## Key lock for the disconnected position of a withdrawable air circuit breaker

### Who needs it
Maintenance crews must be sure that nobody can rack a breaker in while they work. They want to lock it out with a key and take the key along. The kit also works the cabinet door's own catch when a breaker goes in.

### Targets
- 1,500 kits a year; works cost €60 at most, lock included
- Purely mechanical; dry indoor cabinet; all metal earthed through its fixings
- Key: 90° turn, under 1 N m, free only when locked. If the breaker is not disconnected, the key stays trapped, even when forced with 1.5 N m
- Locked, the kit stops a breaker pushed by hand with 300 N before y = 260; none of that push reaches the key
- A broken connection to the key must leave the kit locked
- Room on the frame floor: 430 mm long, 250 wide, 85 high

### What it fits
Millimetres from a datum on the frame floor: x right, y rearwards, z up.
- **Frame:** M6 threads in bosses 16 high at (37, 247.5), (37, 257.5) and (62, 89); the floor may be tapped elsewhere
- **Door:** lock cut-out 24.2 × 21.2, sheet up to 2 thick; its place and direction vary by cabinet
- **Breaker:** the rear edge of its bottom plate runs at z = 45, x = 0 to 90, and stands at y = 215 when disconnected. Racked in, a pad at x = 40 to 80, y = 270 to 285 presses from z = 50 down to 34
- **Plate that shuts the racking crank's opening:** hangs at x = 62, z = 5 to 15. Unlocking pushes it from y = 12 to 27 against 10 N; its own spring returns it
- **Door catch:** at x = −74, y = −20, z = 3 to 20. The closing door pushes in up to 50, with 25 N at most. A breaker going in lifts the catch by 8 or more against 2 N, at any door position; while locked, by less than 5

# The design

### One key, three jobs on the floor

The key has to raise a stop behind the breaker's plate, work the crank-opening plate near the front, and decide whether the door's catch may lift. The two largest loads are:

- **A shove on the breaker:** 300 N at 45 mm above the floor.
- **A forced key:** 1.5 N m with the mechanism blocked.

### Which way the stop folds

The stop must lie below 45 mm when unlocked and stand well above it when locked. A rising bolt would do, but the connection arrives flat along the floor, so the bolt needs a guide and a bell crank. A blade on a cross shaft needs neither, and a lever on the same shaft can also drive the front.

The shaft sits 22.5 mm above the floor, so the shove acts about 23 mm above it. If the blade folded rearwards, the connection would hold the shove: 300 × 23 / 14.3 mm of crank = 483 N, or 4.1 N m at the lock. The blade therefore folds forwards, towards the breaker. A shove then turns it harder onto a steel pin under the tray, 14.5 mm ahead of the shaft: 300 × 23 / 14.5 = 476 N. Two fixing screws stand 11 and 18 mm from that pin.

The blade swings 60°. Its top stands 76 mm above the floor when locked; its highest point is at 40.5 mm when unlocked.

### Getting a quarter turn from the door to the floor

| Connection | Cable breaks | Breaker holds the blade down | Result |
|---|---|---|---|
| Rods and joints | depends on the joint | key blocked | new set for each cabinet; loses on cost |
| Wire pulls up, spring lowers | unlocked | key blocked | unsafe |
| Wire pulls down, spring raises | locked | wire goes slack, key comes out | unsafe |
| Push-pull wire, spring raises | locked | taut wire blocks key | chosen |

The wire's nipple is a crank pin between two discs, 12 mm from the plug's axis. A quarter turn moves it 2 × 12 × sin 45° = 17.0 mm. The blade's crank is 16.5 mm long and needs 16.5 mm over 60°, so 0.5 mm is left for play.

At either end of the turn the nipple's lever is only 8.5 mm, so 1.5 N m gives 176 N. That is 224 MPa in the 1 mm spring-steel wire. Pushing is harder than pulling: up to 40 mm of wire stands free at the lock. A 1.5 mm tube swaged over it buckles at π² × 200,000 × 0.25 / 40² ≈ 308 N.

The key must also stay where it is turned. Unlocked, the locking spring and the crank-opening plate push back with up to 21 N × 8.5 mm = 0.18 N m. Against them a 3.5 mm ball, sprung with about 7 N, drops into holes in the detent disc, 18 mm from the plug's axis. In 2.8 mm holes it would hold 7 × 1.33 × 18 = 0.17 N m, and the key could creep back. The holes are therefore 3 mm wide: 7 × 1.66 × 18 = 0.21 N m, before friction.

### Keeping front and rear in step

A second cable to the front would need its own setting. One link between two equal levers, 262 mm apart, needs none. The link is 4 × 6 mm and buckles at π² × 210,000 × 32 / 262² ≈ 970 N, against 176 N. A pin on the front lever sweeps 16.5 mm under an open slot in the tray and pushes the crank-opening plate.

### A catch that lifts wherever the door stands

The door pushes in by 50 mm, yet the catch must still lift. A telescopic nose would put a sliding joint in the lifting part. Instead the whole bar rides on a slide with 60 mm of travel, on two flanged rollers in slots. This sits beside the tray, because behind it the length would run out.

The breaker's pad presses a rocker, whose finger pushes the bar's tail down. As the slide moves back, the finger meets the bar nearer its pivot. The nose rises by about 12 mm at the worst position. With the blade up, the rocker's lip lands on the blade's barb after 9°, and the nose has risen only about 2.5 mm. The barb's rear end bears 3 mm on the holding side of the blade's shaft, so the lip cannot fold the blade.

### Pieces for 1,500 a year and €60

Press dies would be spread over too few kits. Laser, brake and lathe need little tooling, and most sheet is 2.5 mm.

| Pieces | Material | Process | What it asks |
|---|---|---|---|
| Tray, base, rocker, slide, yoke | S235, 2.5 mm | laser, brake | inside radius 2.5 mm; reliefs; holes near bends drilled afterwards |
| Two brackets, drum spacers | S235, 2 mm | laser; brackets also bent | inside radius 2 mm |
| Blade, levers, door bar; link | S355, 2.5 mm; 4 mm | laser | flat outlines; hexagons broached |
| Drum and detent discs | DC01, 1.2 mm | laser | flat |
| Shafts, rod, pins, studs, rollers, spacers | 11SMnPb30 | turned from bar | stock sizes, clip grooves |
| Two spring posts | C10C | turned, riveted | soft tail |
| Four springs | spring steel | coiled | preload at rest |

These pieces are zinc-plated, the springs zinc-flake coated, which protects them and keeps the earth path through the fixings.

**Bought:** cam lock with key and nut, ball plunger, made-up cable with adjusters, stop pin, clips and nuts. Developing any of these for 1,500 kits would break the cost aim.

### Order of assembly

1. Spot-weld base, notched bracket and tray with a pin through the rod holes; plate them.
2. Fit rocker spring, rocker and rod.
3. Press the studs, rivet the posts, clip both levers to the link.
4. Stand blade and levers in their slots from below, push the shafts through, hook the locking spring.
5. Fit stop stud, slide, bar, spacers, yoke and pivot pin, then rollers and springs.
6. In the door, build the lock and drum on their bracket, with the cable's nipple between the discs.
7. Before the kit is bolted down, lay the cable's adjusters in their slots, clip its eye on the crank stud, and set the adjusters so that the key comes out with the blade on its stop.

### Check against the brief

| Target | Verdict |
|---|---|
| Room 430 × 250 × 85 mm | met: 385 × 220 × 76 mm, with the slide fully back and the cable's bend counted |
| Stop before y = 260 | met: blade face at y ≈ 251 |
| 300 N shove | open: the rear shaft's stress must be worked out first, then tested, see below |
| No shove on the key | met: it turns the blade onto its pin |
| Key 90°, free only when locked | missed if the wire breaks with a breaker racked in, see the end; while it is whole, the bought lock frees the key only at the locked end |
| Key under 1 N m | to be tested; estimate 0.5 N m |
| Trapped at 1.5 N m | to be tested; wire at 224 MPa |
| Broken connection leaves it locked | to be tested; the spring still pulls about 6 N with the blade up, and must drag the loose wire |
| Crank-opening plate, 15 mm | to be tested: the pin's face reaches y = 27.7, less the play in cable and link |
| Crank-opening plate, 10 N | to be tested with the key's effort |
| Door push 50 mm, 25 N | travel met: 60 mm; force to be tested, spring estimate 5 to 14 N |
| Catch lift 8 mm; under 5 mm locked | met: about 12 mm and 2.5 mm |
| Catch load 2 N | to be tested |
| Frame bosses, door cut-out | met: three 6.6 mm holes over the bosses; lock 24 mm across, 21 mm over its flats; the cable's slot allows for 2 mm of door sheet |
| Lock's place and direction vary | open: the cable is drawn for one position; its length for the others, with slack for the opening door, must be settled with the buyer |
| Purely mechanical, dry cabinet | met: no electrical parts; made pieces zinc-coated |
| Earthed metal | to be tested at the joints |
| €60 | not costed, so open until pieces, lock, cable and assembly are priced; served by laser-cut sheet, few thicknesses and bought lock and cable |

Weak spots still open:

- **Rear shaft.** Carrying the whole shove alone, the 6 mm hexagon would see roughly 400 MPa. The blade's hub must land on the end of its slot and take a share. It is drawn 0.2 mm short of that end, so the share must be worked out before release; if it is too small, the shaft must be thicker.
- **Door bar.** A 30 N sideways knock on the nose gives about 200 MPa, close to the 213 MPa I allow, 0.6 of the yield. The knock is a guess, so 6% is too little: the bar must go to 3 mm sheet, for about 140 MPa, with its spacers, its post and the slide's 3.2 mm guide slot to suit.
- **Unlocking under load.** A breaker that leans on the blade must be backed off first; the crew's instructions, still to be written, must say so.
- **Mass.** My estimate is 1.9 kg, against the 1.6 kg I aimed at. Tray and base, the heaviest pieces, must be lightened, or the buyer asked whether 1.9 kg will do.

The gravest one: if the wire breaks while a racked-in breaker holds the blade down, the key comes out, and a crew may work on live parts. Before release the key needs a second hold, not yet in the model or the €60, that follows the blade itself, stays shut when a wire breaks and has been tried with the wire cut. Still to be worked out are its own line from the blade to the lock and the point where it lets go: beyond the 15° or so that the blade can rise under the plate of a breaker partway in (a racked-in one leaves it only a few degrees), but before the key reaches its locked end.

design.py (build123d, millimetres) builds the pieces and their assembly, and ends with product, the parts list, where each made piece names the folder of its shop programs. Its other words: bodies: what moves as one, the first standing still; joins: how the copies of a body hold; joints: a tree, each at 0 in the pose drawn; stops: copies that meet at the end of a range; loops: pins that close a linkage; couples: gears, screws, belts and cables; followers: pushed along until they touch; springs: their two ends; cables: drawn only; order: each copy with the way it comes from, and how far; show: about six seconds of the product at work; stands: false if it is held, hung or bolted down; mounted: what a wall, door or bench holds; comes_out: pulls right out; part_of: the larger machine; yearly: how many are made in a year; spec: the ratings, loads, sizes and flows of such a product; tools: tool points with their payload. Part 1 of 2:

FILE: design.py
"""Key lock that keeps a withdrawable air circuit breaker in its disconnected position."""
from math import asin, atan2, copysign, cos, degrees, dist, hypot, radians, sin, sqrt, tan

from build123d import *


SHEET, THIN = 2.5, 2  # inside bend radius = thickness
BEND, THIN_BEND = 2 * SHEET, 2 * THIN  # outside radius
CORNER, RELIEF, SLOT = 5, 3, 3.2  # corner chamfer, bend relief, slot that guides a sheet
PLAY, END_PLAY, BEND_PLAY, BREAK = 0.2, 0.4, 0.6, 0.3  # in a hole, over a sheet, across two bends; edge break
BORE, PIN, PRESS = 6, 5.8, 6.04  # hole, running pin, press seat
SMALL_BORE, SMALL_PIN, STUD_HOLE, STUD_PRESS = 4.5, 4.3, 5, 5.04
RIVET, RIVET_HOLE, RIVET_HEAD = 3, 3.1, (4.5, 1.5)
CLIP, SMALL_CLIP = (4, 9, 0.7), (3.2, 7, 0.6)  # DIN 6799 groove, outside, thickness
GROOVE, SMALL_GROOVE = [(d, t + 0.05) for d, _, t in (CLIP, SMALL_CLIP)]
FIXING, SHEATH_SLOT = 6.6, 5.3  # ISO 273 clearance for M6 and M5

# Tray, from its lower left front corner; outlines of upright faces are (y, z)
TRAY_Z, TRAY_W, TRAY_L, TRAY_H = 28, 81, 294, 15
FRONT_Y, REAR_Y, ROD_Y, SHAFT_H = 16, 278, 300, 6.5
WALL_END, EAR_Y, WAIST_X = 203.5, 260, 3.5
BROW_Y, NOSE_Y = 302, 310  # the nose's tip is the rocker's back stop
WALL_CREST = [(33, TRAY_H), (44.5, 22), (191.5, 22), (WALL_END, TRAY_H)]
TONGUE, WINDOW = 16, 3.5  # a slit frees a tongue under each shaft hole; three lie within a bend and may curve with it
HEX, HEX_HOLE, HEX_BEARING, SHAFT_OUT = 6, 6.05, 7.2, 5
ROD, ROD_HOLE = 6, 6.2
BLADE_X, LEVER_X, LEVER_R, SWING = 28.3, 53, 6.3, 60
SLOT_BEHIND = 12  # from a shaft to the rear end of its lever's slot
FLOOR_SLOTS = [(62, 8, 0, 82), (LEVER_X, SLOT, 3, FRONT_Y + SLOT_BEHIND), (LEVER_X, SLOT, 261, REAR_Y + SLOT_BEHIND)]  # x, width, from, to
BEARINGS = [(x, y, d) for x, d in ((0, BORE), (TRAY_W, HEX_BEARING)) for y in (FRONT_Y, REAR_Y)] + [(TRAY_W, ROD_Y, ROD_HOLE)]
TRAY_HOLES = [(37, 247.5), (37, 257.5), (62, 89)]  # over the guide frame's bosses; nothing runs under them

# Notched bracket, in the tray's coordinates; both legs stand on the frame's floor
TAB_Y, TAB_X0, TAB_X1, DROP = 276, 62, 72, 16
TAB_WING = [(74, -THIN_BEND), (74, -0.5), (80.5, -0.5), (80.5, -10), (74.5, -10), (74.5, -13), (77.5, -13), (77.5, -DROP), (TAB_X0, -DROP)]
TAB_LAP, TAB_NECK, STOP_W = 50, 16, 12  # the weld lap and the front leg, which stops the sheath

# Blade, short levers and link, about their shafts
BLADE_CURVE = [(-11, -3.8), (-27.3, 23), (-25.3, 52)]
BLADE_TIP, BLADE_TIP_R, BLADE_NOTCH, HUB_R = (-22, 54), 2, (0.5, 14.5), 7.5
BLOCK, SHOULDER = 9, (-32.5, -16.5)  # the rocker's angle when its lip lands on the blade's barb, and the barb's ends along the lip; drawn out
TOE, TOE_R, DOWEL, DOWEL_HOLE = -14.5, 4.5, (4, 8), 3.97  # the blade's toe with its ISO 2338 stop pin
CRANK, CRANK_R = 16.5, 5
LINK_T, LINK_W, EYE_R, LINK_EYE = 4, 6, 4.8, 207

# Rocker, about its rod; y runs along the web
TILT, CHEEK_X0, CHEEK_X1 = 36, -36, 90
WEB_Y0, WEB_Y1, WEB_H = -9, 6.5, 12
LIP_X, LIP_Y, LIP_HOLE = 19, -31, (50, -25.5)
LEFT_DROP, RIGHT_DROP, CHEEK_POINT = 8.5, 20, 7.5
ARM_Y0, ARM_Y1, ARM_FOOT, BRIDGE_X = -21, -7.5, 5, -46
FINGER_Y, FINGER_H, FINGER_OVER = -15, 19, 2.5  # the finger lies on the door bar's pad and reaches past it
ROD_X0, ROD_X1 = -43, 97

# Base, from its lower left front corner
BASE_X, BASE_Y = -92.5, 108
BASE_W, BASE_L, BASE_H, FLANGE_L, HEEL_X = 30, 203.5, 35, 187, 8.5
STRAP_Y0, STRAP_Y1 = 105, 150
BASE_EAR_X, BASE_EAR_Y = 42, 176.5
PIN_H, TRACK, TRAVEL = 21.5, 10.8, 60  # the slide's two slots
FLARE_X, RISER_X, LAP_Y0, LAP_Y1 = 65, 103.5, 75, 116  # the strap's flared, cranked end takes two spot welds
ANCHOR_Y, ANCHOR_W, ANCHOR_H, ANCHOR_HOLE = 50, 10, 7.5, 3  # the locking spring's tab
LUG_R, KEEPER = 5.5, [(14, -17.5), (21, -7), (21, 8), (16, 15), (7, 17.5)]  # the rod's second bearing, and a hook that keeps the rocker's web down
BASE_HOLES = [(11, 11), (74.5, 122)]  # for M6 button heads, ISO 7380, outside the slide's way

# Slide, from its lower left front corner
SLIDE_Y, SLIDE_W, SLIDE_L = 136.5, 32.5, 114.5
PIVOT_Y, GUIDE_Y = 10, 88
LEFT_L, RIGHT_L = 107.5, 58
SLIDE_LEFT = [(0, 32), (86.5, 32), (86.5, 43.5), (101.5, 43.5), (LEFT_L, 37.5)]
SLIDE_RIGHT = [(0, 29.5), (60, 29.5), (71.5, 36.5), (77, 36.5), (77, 21), (73, 21), (73, 18), (65, 18), (65, 14), (RIGHT_L, 14)]
TOE_X, TOE_Y = 33.5, 85
COMB_W, COMB_H, COMB_CORNER = 20.5, 20.5, 6  # its slot guides the door bar

# Door bar and yoke, about the pivot pin
BAR_FOOT, BAR_NOSE, BAR_END, BAR_H, SADDLE = SHEET - PIN_H, -167, 158, 18.5, 11
BAR_BELLY = [(BAR_END, -2.5), (-7, -11.5), (-24, BAR_FOOT)]
BAR_BACK = [(-37, 8), (-34, SADDLE), (22, SADDLE), (22, 12.5), (109, 14.5), (121, 16)]
PAD_H, PAD_CORNER = DROP + SHAFT_H + FINGER_H - PIN_H, 3  # the pad ramps up to meet the finger
YOKE_W, YOKE_TOP, YOKE_Y0, YOKE_Y1, YOKE_DROP = 26.5, SADDLE + PLAY + SHEET, -9.5, 7, 10
FORK_W, FORK_Y, FORK_DROP, FORK_SLOT = 15, -40, 13.5, 5

# Lock, about its axis at the bracket's outer face. It sits in the cabinet door, at the end of its cable.
LOCK_AT, PLUG_OFF = Vector(90, -88, 21.5), 4
BRACKET_FRONT, BRACKET_BACK, BRACKET_H = -25, 50, 37
BACK_X, BACK_CORNER, HOOD_X, HOOD_H, HOOD_L = -37.5, 3.5, -33, 24.5, 9  # the lip's length
DOOR, WING_X, WING_W = 2, -35, 12  # the sheath's slot allows for the door's sheet; a wing carries the detent
BARREL_D, BARREL_FLATS, BARREL_L = 24, 21, 18
ROSE, BEZEL, LOCK_NUT = (32.5, 3), (25, 7.5), (27, 3)
PLUG_D, SQUARE, SQUARE_HOLE, SPINDLE_L = 13, 8, 8.2, 9
KEY_T, KEY_SHOULDER, BOW_D, BOW_AT, BOW_HOLE, BOW_HOLE_AT = 2.5, (5.5, 15), 25, 17, 8, 23.5
KEY_L, KEY_W, KEY_PITCH, KEY_CUTS, KEY_TURN = 24, 8, 4, (1.2, 1.8, 0.8, 1.6, 1), 90
DISC, DRUM_SPACER = (43, 1.2), (15, THIN)  # the drum is two spaced discs
DISC_HOLES = [(3, 0, -18.5), (2, 15.5, 3.5)]  # diameter, down, back
NIPPLE, NIPPLE_HOLE, NIPPLE_R = (4, 5.4), 4.2, 12  # the nipple swivels between the discs as a crank pin
DETENT_HOLE, DETENT_R = 3, 18
PLUNGER_L, PLUNGER_SLOT, BALL, BALL_OUT = 14, (1, 1.2), 3.5, 1
PLUNGER_BORE = [(3.37, 0.2), (3.6, 8.4)]  # the lip that keeps the ball, the spring's room
M5, M6, M8, M24 = (5, 0.8), (6, 1), (8, 1.25), (BARREL_D, 1)  # ISO 261 diameter and pitch
M8_NUT, NUT_FLANGE = (M8[0], 13, 8), (17.9, 1.2)  # DIN 6923, without its teeth
M5_NUT, M6_NUT = (M5[0], 8, 4.7), (M6[0], 10, 3)  # ISO 4032 and ISO 4035

# Push-pull Bowden cable, bought ready-made: a solid spring-steel wire in a lined sheath, with crimped ends, nipple and eye.
# The locking spring raises the blade by itself, and the wire pushes it down to release; a broken wire leaves it locked.
# The wire also pulls, so the key cannot reach its withdrawal angle while a breaker holds the blade down.
SHEATH, CORE = 5, 1
# Each bare end of the wire is an end rod: a hard-drawn stainless tube swaged over it, which slides in the adjuster.
END_ROD, END_ROD_BORE, END_ROD_IN = 1.5, 1.8, 12  # the rod, the adjuster's bore, the least length in it
SHEATH_WAY = [((82.5, 26, 19.5), (7, 10, 3)), ((98, 48, 26), (6, 10, 3.5)),  # point and heading
              ((108.5, 102, 35), (-1, 10, -0.5)), ((84, 152, 25.5), (-11, 10, -3))]  # its bends are eased to R65
SOCKET, ADJUST, CABLE_EYE, EYE_SHANK = (SHEATH, 6), 3, (9, 2), (3, 9)
LOCK_DROP, CRANK_DROP = 9.7, 15.1  # the wire's line under the plug and under the rear shaft

# Turned pieces: (diameter, length) from the head on
TIP, SMALL_TIP, HOOK_SEAT = (PIN, 1.3), (SMALL_PIN, 1.2), (4, 1.5)
SHAFT_END = [(PIN, 4), GROOVE, TIP]
SHAFT_L = TRAY_W + SHAFT_OUT + PLAY - SHAFT_END[0][1]
ROLLER = [(14, 1.2), (10, SHEET + END_PLAY)]
ROLLER_L = sum(length for _, length in ROLLER)
SPACER = [(8, (YOKE_W - 3 * SHEET - BEND_PLAY) / 2)]
PIVOT_PIN = [(8.5, 1.5), (PIN, SLIDE_W + ROLLER_L + BEND_PLAY), GROOVE, TIP]
GUIDE_PIN = [(7, 1.5), HOOK_SEAT, (7, 5.5), (PRESS, SHEET), (PIN, ROLLER_L + BEND_PLAY), GROOVE,
             (PIN, 5.5), HOOK_SEAT, (PIN, 1), (3, 4), (4.2, 1.5)]
STOP_STUD = [(10, 6), (PRESS, SHEET + PLAY), GROOVE, (PIN, 7.3), HOOK_SEAT, (PIN, 6.2)]
LINK_PIN = [(STUD_PRESS, 2 * SHEET), (SMALL_PIN, LINK_T + END_PLAY), SMALL_GROOVE, SMALL_TIP]
CRANK_STUD = [SMALL_TIP, SMALL_GROOVE, (SMALL_PIN, CABLE_EYE[1] + END_PLAY), (7, 2), *LINK_PIN]
CAM_PIN = [(7, 11), *LINK_PIN]  # it sweeps under the tray's open slot, where it swings the breaker's locking plate
POST = [(5.5, 5.5), HOOK_SEAT, (7, 1.5)]
BAR_POST, LINK_POST = [[RIVET_HEAD, (RIVET, grip), *POST] for grip in (SHEET, LINK_T)]
SHEATH_END = [(8, 8), (M5[0], 30)]  # hexagon, thread

# Springs
COIL = 6.5
SLIDE_WIRE, LOCKING_WIRE, RETURN_WIRE = 0.7, 0.7, 1
SLIDE_SPRING_FREE, LOCKING_SPRING_FREE, RETURN_SPRING_FREE = 68, 40, 42
TORSION_WIRE, TORSION_R, TORSION_PITCH, TORSION_TURNS, TORSION_LEG, TORSION_PRELOAD = 1, 4, 1.2, 5, 14, 35

X, Y, Z = Vector(1, 0, 0), Vector(0, 1, 0), Vector(0, 0, 1)
ON_FACE = (Align.CENTER, Align.CENTER, Align.MIN)
MID_SHEET, MID_LINK = Plane.YZ.offset(-SHEET / 2), Plane.YZ.offset(-LINK_T / 2)


def reach(steps, count=None):
    """Length of the first steps of a turned piece."""
    return sum(length for _, length in steps[:count])


def swung(point, angle):
    """A point (y, z) turned about the x axis."""
    c, s = cos(radians(angle)), sin(radians(angle))
    return point[0] * c - point[1] * s, point[0] * s + point[1] * c


def meets(start, end, point):
    """The angle that an edge turns about the origin until it meets a point."""
    slope = degrees(atan2(end[1] - start[1], end[0] - start[0]))
    (_, height), (y, z) = swung(start, -slope), swung(point, -slope)
    return degrees(asin(z / hypot(y, z)) - asin(height / hypot(y, z))) * copysign(1, y)


# Places in the product
TRAY_AT, BASE_AT = Z * TRAY_Z, Vector(BASE_X, BASE_Y, TRAY_Z - DROP)
FRONT_AT, REAR_AT, ROD_AT = [Vector(0, y, TRAY_Z + SHAFT_H) for y in (FRONT_Y, REAR_Y, ROD_Y)]
SLIDE_AT = Vector(BASE_X + SHEET + PLAY, SLIDE_Y, BASE_AT.Z + SHEET)
PIVOT_AT, GUIDE_AT = [SLIDE_AT + (0, y, -BAR_FOOT) for y in (PIVOT_Y, GUIDE_Y)]
BAR_AT = PIVOT_AT + X * SLIDE_W / 2
STOP_AT = Vector(BASE_X, SLIDE_Y - STOP_STUD[0][0] / 2, PIVOT_AT.Z)
CRANK_END, TOE_END = swung((0, -CRANK), -SWING / 2), (TOE, -SHAFT_H - DOWEL[0] / 2)
CAM_AT, CRANK_AT = [at + (LEVER_X + SHEET / 2, *CRANK_END) for at in (FRONT_AT, REAR_AT)]
LINK_AT = CAM_AT - X * (reach(LINK_PIN, 1) + (LINK_T + END_PLAY) / 2)
STUD_AT = CRANK_AT + X * reach(CRANK_STUD, 4)
EYE_AT = STUD_AT - X * (reach(CRANK_STUD, 2) + (CABLE_EYE[1] + END_PLAY) / 2)
TAB_AT = TRAY_AT + Y * (TAB_Y + THIN)
SHEATH_STOP_AT = Vector(EYE_AT.X, TAB_AT.Y - TAB_LAP, REAR_AT.Z - CRANK_DROP)
DRUM = [DISC, DRUM_SPACER, DISC, DRUM_SPACER]
PLUG_AT = LOCK_AT - Y * PLUG_OFF
DRUM_AT = PLUG_AT - X * (BARREL_L + PLAY + reach(DRUM))
GROOVE_AT = DRUM_AT + X * reach(DRUM, 3) / 2
NIPPLE_AT = GROOVE_AT + (0, *swung((0, -NIPPLE_R), -KEY_TURN / 2))
BALL_DIP = (BALL - sqrt(BALL**2 - DETENT_HOLE**2)) / 2
PLUNGER_AT = DRUM_AT + (BALL_DIP - BALL_OUT, *swung((0, -DETENT_R), KEY_TURN / 2))
WING_AT = Vector(LOCK_AT.X + WING_X, PLUNGER_AT.Y, PLUNGER_AT.Z)
LOCK_STOP_AT = GROOVE_AT + (0, PLUG_OFF + BRACKET_BACK, -LOCK_DROP)
SHEATH_STOPS = [Plane(LOCK_STOP_AT, X, -Y), Plane(SHEATH_STOP_AT, X, Y)]
SHEATH_OUT = reach(SHEATH_END, 1) + ADJUST + M5_NUT[2]
SHEATH_SEAT = SHEATH_OUT - SOCKET[1]
LOCK_FACE, SPINDLE_Z = reach([ROSE, BEZEL]), DRUM_AT.X + END_PLAY - LOCK_AT.X
ROD_GROOVES = [x + side for x in (CHEEK_X0, TRAY_W - SHEET) for side in (-PLAY - GROOVE[1], SHEET + PLAY)]

# Coil springs from hook to hook
BAR_HOOK, LINK_HOOK = [reach(POST, 1) + (HOOK_SEAT[1] + t) / 2 for t in (SHEET, LINK_T)]
BAR_EYE, SPRING_OUT = (22.5, -8.5), reach(STOP_STUD[1:4]) - SHEET + HOOK_SEAT[1] / 2
SLIDE_LOOP, LOCKING_LOOP, RETURN_LOOP = [Y * (HOOK_SEAT[0] + wire) / 2 for wire in (SLIDE_WIRE, LOCKING_WIRE, RETURN_WIRE)]
ANCHOR_AT = Vector(LINK_AT.X - LINK_HOOK, BASE_Y + ANCHOR_Y, BASE_AT.Z + ANCHOR_H)
SLIDE_SPRING = (STOP_AT - X * SPRING_OUT - SLIDE_LOOP, Vector(BASE_X - SPRING_OUT, GUIDE_AT.Y, GUIDE_AT.Z) + SLIDE_LOOP)
LOCKING_SPRING = (ANCHOR_AT - (0, LOCKING_WIRE, ANCHOR_HOLE), LINK_AT + (-LINK_HOOK, LINK_EYE, 0) + LOCKING_LOOP)
RETURN_SPRING = (BAR_AT + (-BAR_HOOK, *BAR_EYE) - RETURN_LOOP, GUIDE_AT + X * (SLIDE_W / 2 - BAR_HOOK) + RETURN_LOOP)

# The rocker's torsion spring sits on the rod, one leg on the tray's floor and the other under the lip
TORSION_AT = Vector(BASE_X + RISER_X + SHEET + TORSION_WIRE, ROD_Y, TRAY_Z + SHEET + TORSION_WIRE / 2 + TORSION_R)
LIP_OVER_COIL = WEB_H - SHEET - TORSION_WIRE / 2 - (TORSION_AT - ROD_AT).Z * cos(radians(TILT))
LEG_RISE = TILT + meets((0, LIP_OVER_COIL), (1, LIP_OVER_COIL), (-TORSION_LEG, TORSION_R))
TORSION_WRAP = 360 * TORSION_TURNS + 180 - LEG_RISE
TORSION_L = TORSION_PITCH * TORSION_WRAP / 360
LEG_TIPS = (Vector(0, -TORSION_LEG, -TORSION_R), Vector(TORSION_L, *swung((-TORSION_LEG, TORSION_R), -LEG_RISE)))

# Stops: the raised blade's pin bears under the tray and its hub on its slot's rear end; the lowered blade lands on the front end.
# The rocker's lip lands on the tray's right flange or, when locked, on the barb past dead centre, which presses the blade onto its pin.
BARB = [Vector(swung((y, WEB_H - SHEET), BLOCK - TILT)) + (ROD_Y - REAR_Y, 0) for y in SHOULDER]
BLADE_DOWN = Edge.make_three_point_arc(*[swung(p, SWING) for p in BLADE_CURVE])
BLADE_STOP = min(p.X for p in BLADE_DOWN.find_intersection_points(Axis((0, SHEET - SHAFT_H), X)))
BLADE_SLOT = (BLADE_X, SLOT, REAR_Y + BLADE_STOP, REAR_Y + sqrt(HUB_R**2 - (SHAFT_H - SHEET) ** 2) + PLAY)
NOSE_H = SHAFT_H + (WEB_H - SHEET) / cos(radians(TILT)) - (NOSE_Y - ROD_Y) * tan(radians(TILT))
ROCK = TILT - meets((0, TRAY_H - SHAFT_H), (1, TRAY_H - SHAFT_H), (LIP_Y, WEB_H - SHEET))
BAR_SWING = -meets(BAR_BELLY[1], BAR_BELLY[0], (SLIDE_L - BEND - PIVOT_Y, BAR_FOOT + SHEET))
PAD, FINGER_DOWN = [tuple(ROD_AT - BAR_AT + (0, *swung((FINGER_Y, FINGER_H), angle)))[1:] for angle in (0, ROCK)]
BAR_LIFT = -meets(BAR_BACK[-1], PAD, FINGER_DOWN)


def bend(corner, run, leg_a, leg_b, t=SHEET):
    """A square bend: its sharp outside corner starts at corner and follows run; the legs point away from it."""
    with BuildPart() as quarter:
        with BuildSketch(Plane(Vector(corner) + (leg_a + leg_b) * 2 * t, -leg_a, leg_a.cross(leg_b))):
            Circle(2 * t)
            Circle(t, mode=Mode.SUBTRACT)
            Rectangle(2 * t, 2 * t, align=Align.MIN, mode=Mode.INTERSECT)
        extrude(amount=run.length, dir=run.normalized())
    return quarter.part


def between(u0, u1, v0, v1, mode=Mode.ADD):
    """Sketches a rectangle by its four sides."""
    Polygon((u0, v0), (u1, v0), (u1, v1), (u0, v1), align=None, mode=mode)


def hexagon(flats, mode=Mode.ADD):
    RegularPolygon(flats / 2, 6, major_radius=False, mode=mode)


def barrel_section(play):
    """The cylinder's thread with its two flats."""
    with BuildSketch() as section:
        Circle((BARREL_D + play) / 2)
        Rectangle(2 * BARREL_D, BARREL_FLATS + play, mode=Mode.INTERSECT)
    return section.sketch


def turned(steps, bore=0):
    """A stepped pin or bush along z, chamfered at its tip."""
    with BuildPart() as pin:
        with BuildSketch(Plane.XZ) as half:
            for i, (d, length) in enumerate(steps):
                between(bore / 2, d / 2, reach(steps, i), reach(steps, i) + length)
            chamfer(half.vertices().group_by(Axis.Y)[-1].sort_by(Axis.X)[-1], BREAK)
        revolve(axis=Axis.Z)
    return pin.part


def make_tray(bearings=BEARINGS):
    shafts, front = (FRONT_Y, REAR_Y), [(0, BEND), (0, TRAY_H - CORNER), (CORNER, TRAY_H)]
    with BuildPart() as tray:
        with BuildSketch():
            between(BEND, TRAY_W - BEND, 0, TRAY_L)
            between(WAIST_X, BEND, WALL_END, EAR_Y)
            between(TRAY_W - BEND - WINDOW, TRAY_W, REAR_Y, TRAY_L, Mode.SUBTRACT)
            for y in (WALL_END, EAR_Y - BEND):
                between(0, BEND + SHEET / 2, y, y + BEND, Mode.SUBTRACT)
            for x, width, y0, y1 in (BLADE_SLOT, *FLOOR_SLOTS):
                between(x - width / 2, x + width / 2, y0, y1, Mode.SUBTRACT)
            with Locations([(x, y) for x in (BEND + WINDOW / 2, TRAY_W - BEND - WINDOW / 2) for y in shafts]):
                Rectangle(WINDOW, TONGUE + 2 * RELIEF, mode=Mode.SUBTRACT)
            with Locations(TRAY_HOLES):
                Circle(FIXING / 2, mode=Mode.SUBTRACT)
        with BuildSketch(Plane.YZ):
            Polygon(*front, *WALL_CREST, (WALL_END, BEND), align=None)
            Polygon((EAR_Y, BEND), (EAR_Y, TRAY_H), (TRAY_L - CORNER, TRAY_H), (TRAY_L, TRAY_H - CORNER), (TRAY_L, BEND), align=None)
        with BuildSketch(Plane.YZ.offset(TRAY_W - SHEET)):
            Polygon(*front, (BROW_Y, TRAY_H), (NOSE_Y, NOSE_H), (NOSE_Y, CORNER), (NOSE_Y - CORNER, 0),
                    (REAR_Y - TONGUE / 2, 0), (REAR_Y - TONGUE / 2, BEND), align=None)
        extrude(amount=SHEET)
        add(bend((0, 0, 0), Y * WALL_END, X, Z))
        add(bend((0, EAR_Y, 0), Y * (TRAY_L - EAR_Y), X, Z))
        add(bend((TRAY_W, 0, 0), Y * (REAR_Y - TONGUE / 2), -X, Z))
        with Locations([(x, y) for x in (0, TRAY_W) for y in shafts]), GridLocations(0, TONGUE + RELIEF, 1, 2):
            Box(2 * BEND, RELIEF, 2 * BEND, mode=Mode.SUBTRACT)
        for x, y, d in bearings:
            with Locations((x, y, SHAFT_H)):
                Cylinder(d / 2, 2 * BEND, rotation=(0, 90, 0), mode=Mode.SUBTRACT)
    return tray.part


def make_notched_bracket():
    stop = SHEATH_STOP_AT - TAB_AT
    left = stop.X - STOP_W / 2
    with BuildPart() as bracket:
        with BuildSketch(Plane.XY.offset(-THIN)):
            between(left, TAB_X1, THIN_BEND - TAB_LAP, -TAB_NECK)
            between(TAB_X0, TAB_X1, -TAB_NECK, -THIN_BEND)
        with BuildSketch(Plane.XZ):
            Polygon((TAB_X0, -THIN_BEND), *TAB_WING, align=None)
        with BuildSketch(Plane.XZ.offset(TAB_LAP - THIN)):
            Polygon((left, -THIN_BEND), (left, -DROP), (left + STOP_W, -DROP), (TAB_X1, -DROP / 2), (TAB_X1, -THIN_BEND), align=None)
            with Locations((stop.X, stop.Z - DROP)):
                SlotCenterToCenter(2 * DROP, SHEATH_SLOT, 90, mode=Mode.SUBTRACT)
        extrude(amount=THIN)
        add(bend((TAB_X0, 0, 0), X * (TAB_X1 - TAB_X0), -Y, -Z, THIN))
        add(bend((left, -TAB_LAP, 0), X * (TAB_X1 - left), Y, -Z, THIN))
    return bracket.part


def make_base():
    rod, stop, anchor = ROD_AT - BASE_AT, STOP_AT - BASE_AT, ANCHOR_AT - BASE_AT
    tab_x0, tab_x1 = anchor.X - ANCHOR_W / 2, anchor.X + ANCHOR_W / 2
    with BuildPart() as base:
        with BuildSketch():
            between(BEND, BASE_W, 0, FLANGE_L)
            between(HEEL_X, BASE_EAR_X - BEND, BASE_EAR_Y, BASE_L)
            Polygon((BASE_W, STRAP_Y0), (FLARE_X, STRAP_Y0), (RISER_X - 2 * BEND, LAP_Y0), (RISER_X - SHEET, LAP_Y0),
                    (RISER_X - SHEET, STRAP_Y1), (BASE_W, STRAP_Y1), align=None)
            with Locations(BASE_HOLES):
                Circle(FIXING / 2, mode=Mode.SUBTRACT)
        with BuildSketch(Plane.YZ) as flange:
            between(0, FLANGE_L, BEND, BASE_H)
            chamfer(flange.vertices().group_by(Axis.Y)[-1], CORNER)
            with Locations([(at.Y - BASE_Y + TRAVEL / 2, PIN_H) for at in (PIVOT_AT, GUIDE_AT)]):
                SlotOverall(TRAVEL + TRACK, TRACK, mode=Mode.SUBTRACT)
            with Locations((stop.Y, PIN_H)):
                Circle(BORE / 2, mode=Mode.SUBTRACT)
        with BuildSketch(Plane.YZ.offset(BASE_EAR_X - SHEET)) as ear:
            between(BASE_EAR_Y, BASE_L, BEND, BASE_H)
            chamfer(ear.vertices().group_by(Axis.Y)[-1], CORNER)
            with Locations((rod.Y, rod.Z)):
                Circle(BORE / 2, mode=Mode.SUBTRACT)
        with BuildSketch(Plane.YZ.offset(RISER_X)):
            with Locations((rod.Y, rod.Z)):
                Polygon((0, 0), *KEEPER, align=None)
                Circle(hypot(WEB_Y1, WEB_H) + END_PLAY, mode=Mode.SUBTRACT)
            between(LAP_Y0, rod.Y, BEND, DROP - BEND)
            between(LAP_Y1 + RELIEF, rod.Y + KEEPER[0][0], BEND, DROP)
            between(rod.Y - LUG_R, rod.Y + LUG_R, BEND, rod.Z + LUG_R)
            with Locations((rod.Y, rod.Z)):
                Circle(ROD_HOLE / 2, mode=Mode.SUBTRACT)
        with BuildSketch(Plane.XY.offset(DROP - SHEET)):
            between(RISER_X + BEND, tab_x1, LAP_Y0, LAP_Y1)
            between(tab_x0, tab_x1, ANCHOR_Y + BEND, LAP_Y0)
        with BuildSketch(Plane.XZ.offset(-ANCHOR_Y - SHEET)):
            between(tab_x0, tab_x1, ANCHOR_H - ANCHOR_HOLE / 2 - SHEET, DROP - BEND)
            with Locations((anchor.X, ANCHOR_H)):
                Circle(ANCHOR_HOLE / 2, mode=Mode.SUBTRACT)
        extrude(amount=SHEET)
        add(bend((0, 0, 0), Y * FLANGE_L, X, Z))
        add(bend((BASE_EAR_X, BASE_EAR_Y, 0), Y * (BASE_L - BASE_EAR_Y), -X, Z))
        add(bend((RISER_X + SHEET, LAP_Y0, 0), Y * (STRAP_Y1 - LAP_Y0), -X, Z))
        add(bend((RISER_X, LAP_Y0, DROP), Y * (LAP_Y1 - LAP_Y0), X, -Z))
        add(bend((tab_x0, ANCHOR_Y, DROP), X * ANCHOR_W, Y, -Z))
    return base.part


def make_hexagon_shaft():
    with BuildPart() as shaft:
        with BuildSketch():
            hexagon(HEX)
        extrude(amount=SHAFT_L)
        with Locations(Z * SHAFT_L):
            add(turned(SHAFT_END))
    return shaft.part


def make_sensing_blade():
    hub = [swung((HUB_R, 0), angle) for angle in (30, 0, -100)]
    toe = [Vector(TOE_END) + swung((TOE_R, 0), angle) for angle in (-70, 180, 90)]
    with BuildPart() as blade:
        with BuildSketch(MID_SHEET) as outline:
            with BuildLine():
                for arc in (BLADE_CURVE, hub, toe):
                    ThreePointArc(arc)
                Polyline(BLADE_CURVE[-1], BLADE_TIP, *BARB, BLADE_NOTCH, hub[0])
                Line(hub[-1], toe[0])
                Line(toe[-1], BLADE_CURVE[0])
            make_face()
            fillet(outline.vertices().sort_by(Axis.Y)[-2:], BLADE_TIP_R)
            hexagon(HEX_HOLE, Mode.SUBTRACT)
            with Locations(TOE_END):
                Circle(DOWEL_HOLE / 2, mode=Mode.SUBTRACT)
        extrude(amount=SHEET)
    return blade.part


def make_short_lever():
    flank = 90 - degrees(asin((LEVER_R - CRANK_R) / CRANK))
    hub = [swung((0, LEVER_R), angle - SWING / 2) for angle in (flank, 0, -flank)]
    end = [Vector(CRANK_END) + swung((0, CRANK_R), angle - SWING / 2) for angle in (flank, 180, -flank)]
    with BuildPart() as lever:
        with BuildSketch(MID_SHEET):
            with BuildLine():
                ThreePointArc(hub)
                ThreePointArc(end)
                Line(hub[0], end[0])
                Line(hub[-1], end[-1])
            make_face()
            hexagon(HEX_HOLE, Mode.SUBTRACT)
            with Locations(CRANK_END):
                Circle(STUD_HOLE / 2, mode=Mode.SUBTRACT)
        extrude(amount=SHEET)
    return lever.part


def make_link():
    with BuildPart() as link:
        with BuildSketch(MID_LINK):
            between(0, REAR_Y - FRONT_Y, -LINK_W / 2, LINK_W / 2)
            for y, d in ((0, SMALL_BORE), (LINK_EYE, RIVET_HOLE), (REAR_Y - FRONT_Y, SMALL_BORE)):
                with Locations((y, 0)):
                    Circle(EYE_R)
                    Circle(d / 2, mode=Mode.SUBTRACT)
        extrude(amount=LINK_T)
    return link.part


def make_rocker():
    tilted, edge = Rot(X=-TILT), WEB_H - BEND
    web_edge = [swung((y, edge), -TILT) for y in (WEB_Y0, WEB_Y1)]
    elbow = (ARM_Y1, edge / cos(radians(TILT)) - ARM_Y1 * tan(radians(TILT)))
    point = [(WEB_Y1, CHEEK_POINT - RIGHT_DROP), (WEB_Y1 - CHEEK_POINT, -RIGHT_DROP), (WEB_Y0, -RIGHT_DROP)]
    with BuildPart() as rocker:
        with BuildSketch(Plane(tilted).offset(WEB_H - SHEET)):
            between(CHEEK_X0 + BEND, LIP_X, WEB_Y0, WEB_Y1)
            between(LIP_X, CHEEK_X1 - BEND, LIP_Y, WEB_Y1)
            with Locations(LIP_HOLE):
                Circle(BORE / 2, mode=Mode.SUBTRACT)
        with BuildSketch(Plane.YZ.offset(CHEEK_X0)):
            Polygon(*web_edge, swung((WEB_Y1, -LEFT_DROP), -TILT), (ARM_Y0, ARM_FOOT), (ARM_Y0, FINGER_H - SHEET),
                    (ARM_Y1, FINGER_H - SHEET), elbow, align=None)
            Circle(ROD_HOLE / 2, mode=Mode.SUBTRACT)
        with BuildSketch(Plane.YZ.offset(CHEEK_X1 - SHEET)):
            Polygon(*web_edge, *[swung(p, -TILT) for p in point], align=None)
            Circle(ROD_HOLE / 2, mode=Mode.SUBTRACT)
        with BuildSketch(Plane.XY.offset(FINGER_H)):
            between(BRIDGE_X, CHEEK_X0 - SHEET, ARM_Y0, ARM_Y1)
            between(BAR_AT.X - SHEET / 2 - FINGER_OVER, BRIDGE_X, FINGER_Y, ARM_Y1)
        extrude(amount=SHEET)
        for x, inward in ((CHEEK_X0, X), (CHEEK_X1, -X)):
            add(tilted * bend((x, WEB_Y0, WEB_H), Y * (WEB_Y1 - WEB_Y0), inward, -Z))
        add(bend((CHEEK_X0 + SHEET, ARM_Y0, FINGER_H + SHEET), Y * (ARM_Y1 - ARM_Y0), -X, -Z))
    return rocker.part


def make_rocker_rod():
    with BuildPart() as rod:
        with BuildSketch(Plane.XZ) as half:
            between(0, ROD / 2, ROD_X0, ROD_X1)
            chamfer(half.vertices().group_by(Axis.X)[-1], BREAK)
            for x in ROD_GROOVES:
                between(GROOVE[0] / 2, ROD, x, x + GROOVE[1], Mode.SUBTRACT)
        revolve(axis=Axis.Z)
    return rod.part


def make_slide():
    comb_x0, comb_x1 = (SLIDE_W - COMB_W) / 2, (SLIDE_W + COMB_W) / 2
    with BuildPart() as slide:
        with BuildSketch():
            between(BEND, SLIDE_W - BEND, 0, RIGHT_L)
            between(BEND, comb_x1, 0, LEFT_L)
            between(comb_x0, comb_x1, 0, SLIDE_L - BEND)
            between(comb_x1, TOE_X, RIGHT_L + RELIEF, TOE_Y)
        for x, top, pins in ((0, SLIDE_LEFT, (PIVOT_Y, GUIDE_Y)), (SLIDE_W - SHEET, SLIDE_RIGHT, (PIVOT_Y,))):
            with BuildSketch(Plane.YZ.offset(x)):
                Polygon((0, BEND), *top, (top[-1][0], BEND), align=None)
                with Locations([(y, -BAR_FOOT) for y in pins]):
                    Circle(BORE / 2, mode=Mode.SUBTRACT)
        with BuildSketch(Plane.XZ.offset(-SLIDE_L)) as comb:
            between(comb_x0, comb_x1, BEND, COMB_H)
            chamfer(comb.vertices().group_by(Axis.Y)[-1], COMB_CORNER)
        extrude(amount=SHEET)
        add(bend((0, 0, 0), Y * LEFT_L, X, Z))
        add(bend((SLIDE_W, 0, 0), Y * RIGHT_L, -X, Z))
        add(bend((comb_x0, SLIDE_L, 0), X * COMB_W, -Y, Z))
        with Locations((SLIDE_W / 2, SLIDE_L)):
            Box(SLOT, 2 * BEND, COMB_H, align=ON_FACE, mode=Mode.SUBTRACT)
    return slide.part


def make_door_bar():
    top = BAR_FOOT + BAR_H
    with BuildPart() as bar:
        with BuildSketch(MID_SHEET):
            Polygon(*BAR_BELLY, (BAR_NOSE, BAR_FOOT), (BAR_NOSE, top), (BAR_BACK[0][0], top), *BAR_BACK, PAD,
                    (BAR_END - PAD_CORNER, PAD_H), (BAR_END, PAD_H - PAD_CORNER), align=None)
            Circle(-BAR_NOSE, mode=Mode.INTERSECT)  # the nose is an arc about the pivot, so it rises without pushing on the door
            Circle(BORE / 2, mode=Mode.SUBTRACT)
            with Locations(BAR_EYE):
                Circle(EYE_R)
                Circle(RIVET_HOLE / 2, mode=Mode.SUBTRACT)
        extrude(amount=SHEET)
    return bar.part


def make_yoke():
    with BuildPart() as yoke:
        with BuildSketch(Plane.XY.offset(YOKE_TOP - SHEET)):
            between(BEND - YOKE_W / 2, YOKE_W / 2 - BEND, YOKE_Y0, YOKE_Y1)
            between(-FORK_W / 2, FORK_W / 2, FORK_Y + BEND, YOKE_Y0)
        with BuildSketch(Plane.YZ.offset(-YOKE_W / 2), Plane.YZ.offset(YOKE_W / 2 - SHEET)):
            between(YOKE_Y0, YOKE_Y1, -YOKE_DROP, YOKE_TOP - BEND)
            Circle(BORE / 2, mode=Mode.SUBTRACT)
        with BuildSketch(Plane.XZ.offset(-FORK_Y - SHEET)):
            between(-FORK_W / 2, FORK_W / 2, -FORK_DROP, YOKE_TOP - BEND)
            between(-SLOT / 2, SLOT / 2, -FORK_DROP, FORK_SLOT, Mode.SUBTRACT)
        extrude(amount=SHEET)
        for side in (-1, 1):
            add(bend((side * YOKE_W / 2, YOKE_Y0, YOKE_TOP), Y * (YOKE_Y1 - YOKE_Y0), X * -side, -Z))
        add(bend((-FORK_W / 2, FORK_Y, YOKE_TOP), X * FORK_W, Y, -Z))
    return yoke.part


def make_lock_bracket():
    top, neck = BRACKET_H / 2, HOOD_H - THIN_BEND
    stop, wing = LOCK_STOP_AT - LOCK_AT, WING_AT - LOCK_AT
    with BuildPart() as bracket:
        with BuildSketch(Plane.YZ.offset(-THIN)):
            between(BRACKET_FRONT, BRACKET_BACK - THIN_BEND, -top, top)
            add(barrel_section(PLAY), mode=Mode.SUBTRACT)
        with BuildSketch(Plane.XZ.offset(-BRACKET_BACK)):
            Polygon((-THIN_BEND, -top), (-THIN_BEND, neck), (HOOD_X, neck), (HOOD_X, top), (BACK_X, top - BACK_CORNER), (BACK_X, -top), align=None)
            between(BACK_X, WING_X + THIN_BEND, -top, WING_W + RELIEF - top, Mode.SUBTRACT)
            between(stop.X - SHEATH_SLOT / 2, stop.X + SHEATH_SLOT / 2, -top, stop.Z, Mode.SUBTRACT)
            with Locations((stop.X + DOOR / 2, stop.Z)):
                SlotCenterToCenter(DOOR, SHEATH_SLOT, mode=Mode.SUBTRACT)
        with BuildSketch(Plane.XY.offset(HOOD_H - THIN)):
            between(HOOD_X, 0, BRACKET_BACK - HOOD_L, BRACKET_BACK - THIN_BEND)
        with BuildSketch(Plane.YZ.offset(WING_X)) as arm:
            between(wing.Y - WING_W / 2, BRACKET_BACK - THIN_BEND, -top, WING_W - top)
            fillet(arm.vertices().group_by(Axis.X)[0], CORNER)
            with Locations((wing.Y, wing.Z)):
                Circle((M6[0] + PLAY) / 2, mode=Mode.SUBTRACT)
        extrude(amount=THIN)
        add(bend((0, BRACKET_BACK, -top), Z * BRACKET_H, -X, -Y, THIN))
        add(bend((0, BRACKET_BACK, HOOD_H), X * HOOD_X, -Y, -Z, THIN))
        add(bend((WING_X, BRACKET_BACK, -top), Z * WING_W, X, -Y, THIN))
    return bracket.part


def drum_plate(size, holes=()):
    """A round plate on the plug's square."""
    with BuildPart() as plate:
        with BuildSketch():
            Circle(size[0] / 2)
            Rectangle(SQUARE_HOLE, SQUARE_HOLE, mode=Mode.SUBTRACT)
            for d, x, y in holes:
                with Locations((x, y)):
                    Circle(d / 2, mode=Mode.SUBTRACT)
        extrude(amount=size[1])
    return plate.part


def make_drum_spacer():
    return drum_plate(DRUM_SPACER)


def make_drum_disc(detents=()):
    return drum_plate(DISC, [*DISC_HOLES, (NIPPLE_HOLE, *swung((NIPPLE_R, 0), -KEY_TURN / 2)), *detents])


def make_detent_disc():
    return make_drum_disc([(DETENT_HOLE, *swung((DETENT_R, 0), side * KEY_TURN / 2)) for side in (-1, 1)])


def make_barrel_nipple():
    with BuildPart() as nipple:
        Cylinder(NIPPLE[0] / 2, NIPPLE[1])
        with Locations(Rot(X=90)):
            Hole(END_ROD / 2)
    return nipple.part


def make_cable_eye():
    width, length = EYE_SHANK
    with BuildPart() as eye:
        with BuildSketch(Plane.YZ):
            between(-length, 0, -width / 2, width / 2)
            Circle(CABLE_EYE[0] / 2)
            Circle(SMALL_BORE / 2, mode=Mode.SUBTRACT)
        extrude(amount=CABLE_EYE[1] / 2, both=True)
    return eye.part


def make_sheath_end():
    (flats, head_l), shank = SHEATH_END
    with BuildPart() as end:
        with BuildSketch():
            hexagon(flats)
        extrude(amount=head_l)
        with Locations(Z * head_l):
            add(turned([shank]))
        Cylinder(SOCKET[0] / 2, SOCKET[1], align=ON_FACE, mode=Mode.SUBTRACT)
        Hole(END_ROD_BORE / 2)
    return end.part


def make_pivot_pin():
    return turned(PIVOT_PIN)


def make_guide_pin():
    return turned(GUIDE_PIN)


def make_stop_stud():
    return turned(STOP_STUD)


def make_crank_stud():
    return turned(CRANK_STUD)


def make_cam_pin():
    return turned(CAM_PIN)


def make_bar_post():
    return turned(BAR_POST)


def make_link_post():
    return turned(LINK_POST)


def make_roller():
    return turned(ROLLER, BORE)


def make_spacer():
    return turned(SPACER, BORE)


def make_spring(ends, wire):
    with BuildPart() as spring:
        Cylinder(COIL / 2, dist(*ends), align=ON_FACE)
        Hole(COIL / 2 - wire)
    return spring.part


def make_rocker_spring():
    with BuildPart() as spring:
        with BuildLine():
            coil = Helix(TORSION_PITCH, TORSION_L, TORSION_R)
        starts = [Plane(coil @ u, z_dir=Z.cross(coil @ u) * way) for u, way in ((0, -1), (1, 1))]
        with BuildSketch(starts[0]):
            Circle(TORSION_WIRE / 2)
        sweep(is_frenet=True)
        with BuildSketch(*starts):
            Circle(TORSION_WIRE / 2)
        extrude(amount=TORSION_LEG)
    return spring.part


def make_plunger_body():
    with BuildPart() as body:
        with Locations(Z * -PLUNGER_L):
            Cylinder(M6[0] / 2, PLUNGER_L, align=ON_FACE)
            chamfer(body.edges().filter_by(GeomType.CIRCLE), M6[1] / 2)
            Box(2 * M6[0], *PLUNGER_SLOT, align=ON_FACE, mode=Mode.SUBTRACT)
        for n, (d, depth) in enumerate(PLUNGER_BORE, 1):
            with Locations(Z * -reach(PLUNGER_BORE, n)):
                Cylinder(d / 2, depth, align=ON_FACE, mode=Mode.SUBTRACT)
    return body.part


def make_plunger_ball():
    with BuildPart() as ball:
        with Locations(Z * (BALL_OUT - BALL / 2)):
            Sphere(BALL / 2)
    return ball.part


def make_lock_barrel():
    with BuildPart() as barrel:
        add(turned([ROSE, BEZEL]))
        with BuildSketch():
            add(barrel_section(0), rotation=90)
        extrude(amount=-BARREL_L)
        with Locations((0, -PLUG_OFF)):
            Hole((PLUG_D + PLAY / 2) / 2)
    return barrel.part


def make_lock_plug():
    with BuildPart() as plug:
        with BuildSketch(Plane.XY.offset(LOCK_FACE)):
            Circle(PLUG_D / 2)
        extrude(amount=-LOCK_FACE - BARREL_L - PLAY)
        with Locations(Z * SPINDLE_Z):
            Box(SQUARE, SQUARE, reach(DRUM) - END_PLAY, align=ON_FACE)  # ends inside the drum, so that the nut clamps it
            Cylinder(M8[0] / 2, SPINDLE_L, rotation=(180, 0, 0), align=ON_FACE)
        with Locations(Z * LOCK_FACE):
            Box(KEY_T + PLAY, KEY_W + PLAY, 2 * (KEY_L + PLAY), mode=Mode.SUBTRACT)
    return plug.part


def make_key():
    shoulder_l, shoulder_w = KEY_SHOULDER
    with BuildPart() as key:
        with BuildSketch(Plane.YZ):
            between(-KEY_W / 2, KEY_W / 2, -KEY_L, 0)
            between(-shoulder_w / 2, shoulder_w / 2, 0, shoulder_l)
            with Locations((0, BOW_AT)):
                Circle(BOW_D / 2)
            with Locations((0, BOW_HOLE_AT)):
                Circle(BOW_HOLE / 2, mode=Mode.SUBTRACT)
            for i, depth in enumerate(KEY_CUTS, 1):
                with Locations((KEY_W / 2, -i * KEY_PITCH)):
                    RegularPolygon(depth, 4, mode=Mode.SUBTRACT)
        extrude(amount=KEY_T / 2, both=True)
    return key.part


def make_nut(d, flats, height):
    with BuildPart() as nut:
        Cylinder(flats / sqrt(3), height, align=ON_FACE)
        chamfer(nut.edges().filter_by(GeomType.CIRCLE), min(flats / 14, height / 4))
        with BuildSketch():
            hexagon(flats)
            Circle(d / 2, mode=Mode.SUBTRACT)
        extrude(amount=height, mode=Mode.INTERSECT)
    return nut.part


def make_flange_nut():
    with BuildPart() as nut:
        add([make_nut(*M8_NUT), turned([NUT_FLANGE], M8[0])])
    return nut.part


def make_clip(groove, outside, t):
    with BuildPart() as clip:
        with BuildSketch():
            Circle(outside / 2)
            Circle(groove / 2, mode=Mode.SUBTRACT)
            Rectangle(outside, 0.8 * groove, align=(Align.MIN, Align.CENTER), mode=Mode.SUBTRACT)
        extrude(amount=t)
    return clip.part


def across(at, way=1, along=0):
    """Lays a turned piece's z along +x or -x and its x downward, starting so far along from at."""
    return Plane(at + X * way * along, -Z, X * way).location


def hooked(start, end):
    """Lays a spring between two points, its hooks upright."""
    return Plane(start, (end - start).cross(X), end - start).location

if __name__ == "__main__":
    shaft, lever, drum_spacer = make_hexagon_shaft(), make_short_lever(), make_drum_spacer()
    clip, small_clip, m5_nut, m6_nut = make_clip(*CLIP), make_clip(*SMALL_CLIP), make_nut(*M5_NUT), make_nut(*M6_NUT)
    roller, spacer, sheath_end = make_roller(), make_spacer(), make_sheath_end()
    clip_out = ROLLER_L + BEND_PLAY
    assembly = Compound(children=[
        Location(TRAY_AT) * make_tray(),  # Tray-1
        Location(BASE_AT) * make_base(),  # Base-1
        Location(TAB_AT) * make_notched_bracket(),  # Notched bracket-1
        *[across(at, -1, -TRAY_W - SHAFT_OUT) * Rot(Z=90) * shaft for at in (FRONT_AT, REAR_AT)],  # Hexagon shaft
        *[Location(at + X * LEVER_X) * lever for at in (FRONT_AT, REAR_AT)],  # Short lever
        across(CAM_AT, -1, -reach(CAM_PIN, 1)) * make_cam_pin(),  # Cam pin-1
        across(STUD_AT, -1) * make_crank_stud(),  # Crank stud-1
        Location(REAR_AT + X * BLADE_X) * make_sensing_blade(),  # Sensing blade-1
        across(REAR_AT + (BLADE_X, *TOE_END), 1, -DOWEL[1] / 2) * turned([DOWEL]),  # Stop pin-1
        Location(LINK_AT) * make_link(),  # Link-1
        across(LINK_AT + Y * LINK_EYE, -1, -RIVET_HEAD[1] - LINK_T / 2) * make_link_post(),  # Link post-1
        across(BAR_AT + (0, *BAR_EYE), -1, -RIVET_HEAD[1] - SHEET / 2) * make_bar_post(),  # Bar post-1
        Location(ROD_AT) * make_rocker(),  # Rocker-1
        across(ROD_AT) * make_rocker_rod(),  # Rocker rod-1
        Location(SLIDE_AT) * make_slide(),  # Slide-1
        Location(BAR_AT) * make_door_bar(),  # Door bar-1
        Location(BAR_AT) * make_yoke(),  # Yoke-1
        across(PIVOT_AT, -1, -SLIDE_W - reach(PIVOT_PIN, 1)) * make_pivot_pin(),  # Pivot pin-1
        across(GUIDE_AT, -1, -reach(GUIDE_PIN, 4)) * make_guide_pin(),  # Guide pin-1
        across(STOP_AT, -1, -reach(STOP_STUD, 1) - SHEET) * make_stop_stud(),  # Stop stud-1
        *[across(at, 1, -ROLLER_L) * roller for at in (PIVOT_AT, GUIDE_AT)],  # Roller
        *[across(BAR_AT, way, SHEET / 2) * spacer for way in (-1, 1)],  # Spacer
        hooked(*SLIDE_SPRING) * make_spring(SLIDE_SPRING, SLIDE_WIRE),  # Slide spring-1
        hooked(*LOCKING_SPRING) * make_spring(LOCKING_SPRING, LOCKING_WIRE),  # Locking spring-1
        hooked(*RETURN_SPRING) * make_spring(RETURN_SPRING, RETURN_WIRE),  # Return spring-1
        across(TORSION_AT) * make_rocker_spring(),  # Rocker spring-1
        *[across(at, -1, PLAY) * clip for at in (FRONT_AT, REAR_AT)],  # Clip
        *[across(ROD_AT, 1, x) * Rot(Z=180) * clip for x in ROD_GROOVES],  # Clip
        *[across(at, -1, out) * clip for at, out in ((STOP_AT, PLAY), (PIVOT_AT, clip_out), (GUIDE_AT, clip_out))],  # Clip
        *[across(at, -1, reach(LINK_PIN, 2)) * Rot(Z=180) * small_clip for at in (CAM_AT, CRANK_AT)],  # Small clip
        across(STUD_AT, -1, reach(CRANK_STUD, 1)) * Rot(Z=180) * small_clip,  # Small clip-3
        Location(LOCK_AT) * make_lock_bracket(),  # Lock bracket-1
        across(LOCK_AT) * make_lock_barrel(),  # Lock barrel-1
        across(PLUG_AT) * make_lock_plug(),  # Lock plug-1
        across(LOCK_AT, -1, THIN) * Rot(Z=90) * make_nut(BARREL_D, *LOCK_NUT),  # Lock nut-1
        across(PLUG_AT, 1, LOCK_FACE) * make_key(),  # Key-1
        across(DRUM_AT) * make_detent_disc(),  # Detent disc-1
        across(DRUM_AT, 1, reach(DRUM, 2)) * make_drum_disc(),  # Drum disc-1
        *[across(DRUM_AT, 1, reach(DRUM, n)) * drum_spacer for n in (3, 1)],  # Drum spacer
        across(DRUM_AT, -1) * make_flange_nut(),  # Drum nut-1
        across(PLUNGER_AT) * make_plunger_body(),  # Plunger body-1
        across(PLUNGER_AT) * make_plunger_ball(),  # Plunger ball-1
        *[across(WING_AT, 1, x) * m6_nut for x in (THIN, -M6_NUT[2])],  # Plunger nut
        across(NIPPLE_AT) * make_barrel_nipple(),  # Barrel nipple-1
        Location(EYE_AT) * make_cable_eye(),  # Cable eye-1
        *[stop.offset(-SHEATH_OUT).location * sheath_end for stop in SHEATH_STOPS],  # Sheath end
        *[stop.offset(z).location * m5_nut for stop in SHEATH_STOPS for z in (-M5_NUT[2], THIN)],  # Jam nut
    ])


def put(way, travel, *copies):
    return {"put": copies, "from": way, "travel": travel}


def group(name, first, *steps):
    return {"group": name, "steps": [{"put": [first]}, *steps]}


def hinge(name, on, at, **more):
    return {"name": name, "type": "hinge", "on": on, "moves": name, "at": at, "axis": X, **more}


def thread(male, size, start, run):
    return [{"male": male, "d": size[0], "pitch": size[1], "from": start, "to": run + start}]


BENT_STEEL, FLAT_STEEL, DISC_STEEL = "mild steel S235", "structural steel S355", "steel DC01"
BAR_STEEL, RIVET_STEEL, SPRING_STEEL = "free-cutting steel 11SMnPb30", "cold-heading steel C10C", "spring steel"
LOCK = {"bought": "cam lock 24 x 18, five pin tumblers, quarter turn, with nut and key", "material": "brass", "finish": "chrome"}
PLUNGER = {"bought": "ball plunger M6 x 14, slot, steel, 7 to 14 N"}
MATERIALS = {
    BENT_STEEL: ["Tray", "Base", "Notched bracket", "Rocker", "Slide", "Yoke", "Lock bracket", "Drum spacer"],
    FLAT_STEEL: ["Short lever", "Sensing blade", "Link", "Door bar"],
    DISC_STEEL: ["Drum disc", "Detent disc"],
    BAR_STEEL: ["Hexagon shaft", "Rocker rod", "Pivot pin", "Guide pin", "Stop stud", "Roller", "Spacer", "Crank stud", "Cam pin"],
    RIVET_STEEL: ["Link post", "Bar post"],
    SPRING_STEEL: ["Slide spring", "Locking spring", "Return spring", "Rocker spring"],
}
PIECES = {name: {"folder": name.lower().replace(" ", "_"), "material": material, "finish": "zinc steel", "set": material == RIVET_STEEL}
          for material, names in MATERIALS.items() for name in names}
SHEATH_RUN = [["frame", at, way] for at, way in [*[(LOCK_STOP_AT + Y * out, Y) for out in (SHEATH_SEAT, SHEATH_OUT)], *SHEATH_WAY,
                                                 *[(SHEATH_STOP_AT - Y * out, Y) for out in (SHEATH_OUT, SHEATH_SEAT)]]]
MOUTHS = [["frame", stop.offset(reach(SHEATH_END) - SHEATH_OUT).origin, Y] for stop in SHEATH_STOPS]

product = {
    "name": "Key lock for the disconnected position of a withdrawable air circuit breaker",
    "yearly": 1500,
    "part_of": "guide frame and cabinet door of an air circuit breaker",
    "stands": False,
    "mounted": ["Base-1", "Lock bracket-1"],  # the lock nut also clamps the door
    "pieces": {
        **PIECES,
        "Lock barrel": {**LOCK, "grams": 80, "threads": thread(True, M24, Vector(), Z * -BARREL_L)},
        "Lock plug": {**LOCK, "grams": 33, "threads": thread(True, M8, Z * SPINDLE_Z, Z * -SPINDLE_L)},
        "Lock nut": {**LOCK, "grams": 5, "threads": thread(False, M24, Vector(), Z * LOCK_NUT[1])},
        "Key": {**LOCK, "material": "nickel silver", "grams": 15},
        "Drum nut": {"bought": "serrated flange nut M8, class 8, zinc plated, DIN 6923", "material": "steel", "finish": "zinc steel", "grams": 8,
                     "threads": thread(False, M8, Vector(), Z * M8_NUT[2])},
        "Jam nut": {"bought": "ISO4032 M5"},
        "Sheath end": {"bought": "adjuster M5 x 30, bore 1.8, crimped on the push-pull cable's sheath", "material": "steel", "finish": "zinc steel", "grams": 6,
                       "threads": thread(True, M5, Z * reach(SHEATH_END, 1), Z * SHEATH_END[1][1])},
        "Barrel nipple": {"bought": "barrel nipple 4 x 5.4, swaged on the push-pull cable's 1.5 end rod", "material": "steel", "finish": "zinc steel", "grams": 0.5},
        "Cable eye": {"bought": "eye 4.5, swaged on the push-pull cable's wire", "material": "steel", "finish": "zinc steel", "grams": 1},
        "Plunger body": {**PLUNGER, "material": "mild steel", "finish": "blackened steel", "grams": 2.4, "threads": thread(True, M6, Vector(), Z * -PLUNGER_L)},
        "Plunger ball": {**PLUNGER, "material": "hardened steel", "finish": "hardened steel", "grams": 0.2},
        "Plunger nut": {"bought": "ISO4035 M6"},
        "Stop pin": {"bought": "ISO2338 4x8"},
        "Clip": {"bought": "DIN6799 4", "finish": "zinc steel"},
        "Small clip": {"bought": "DIN6799 3.2", "finish": "zinc steel"},
    },
    "bodies": {  # rollers, spacers, pivot pin, rocker rod, nipple and cable eye are free to turn in their bodies
        "frame": ["Tray-1"],
        "plug": ["Lock plug-1", "Drum disc-1", "Detent disc-1", "Drum spacer-1", "Drum spacer-2", "Drum nut-1", "Barrel nipple-1"],
        "key": ["Key-1"],
        "detent": ["Plunger ball-1"],
        "blade": ["Hexagon shaft-2", "Sensing blade-1", "Stop pin-1", "Short lever-2", "Crank stud-1", "Clip-2", "Small clip-2", "Small clip-3"],
        "cam": ["Hexagon shaft-1", "Short lever-1", "Cam pin-1", "Clip-1", "Small clip-1"],
        "link": ["Link-1", "Link post-1", "Cable eye-1"],
        "rocker": ["Rocker-1"],
        "slide": ["Slide-1", "Pivot pin-1", "Guide pin-1", "Roller-1", "Roller-2", "Spacer-1", "Spacer-2", "Clip-8", "Clip-9"],
        "bar": ["Door bar-1", "Yoke-1", "Bar post-1"],
    },
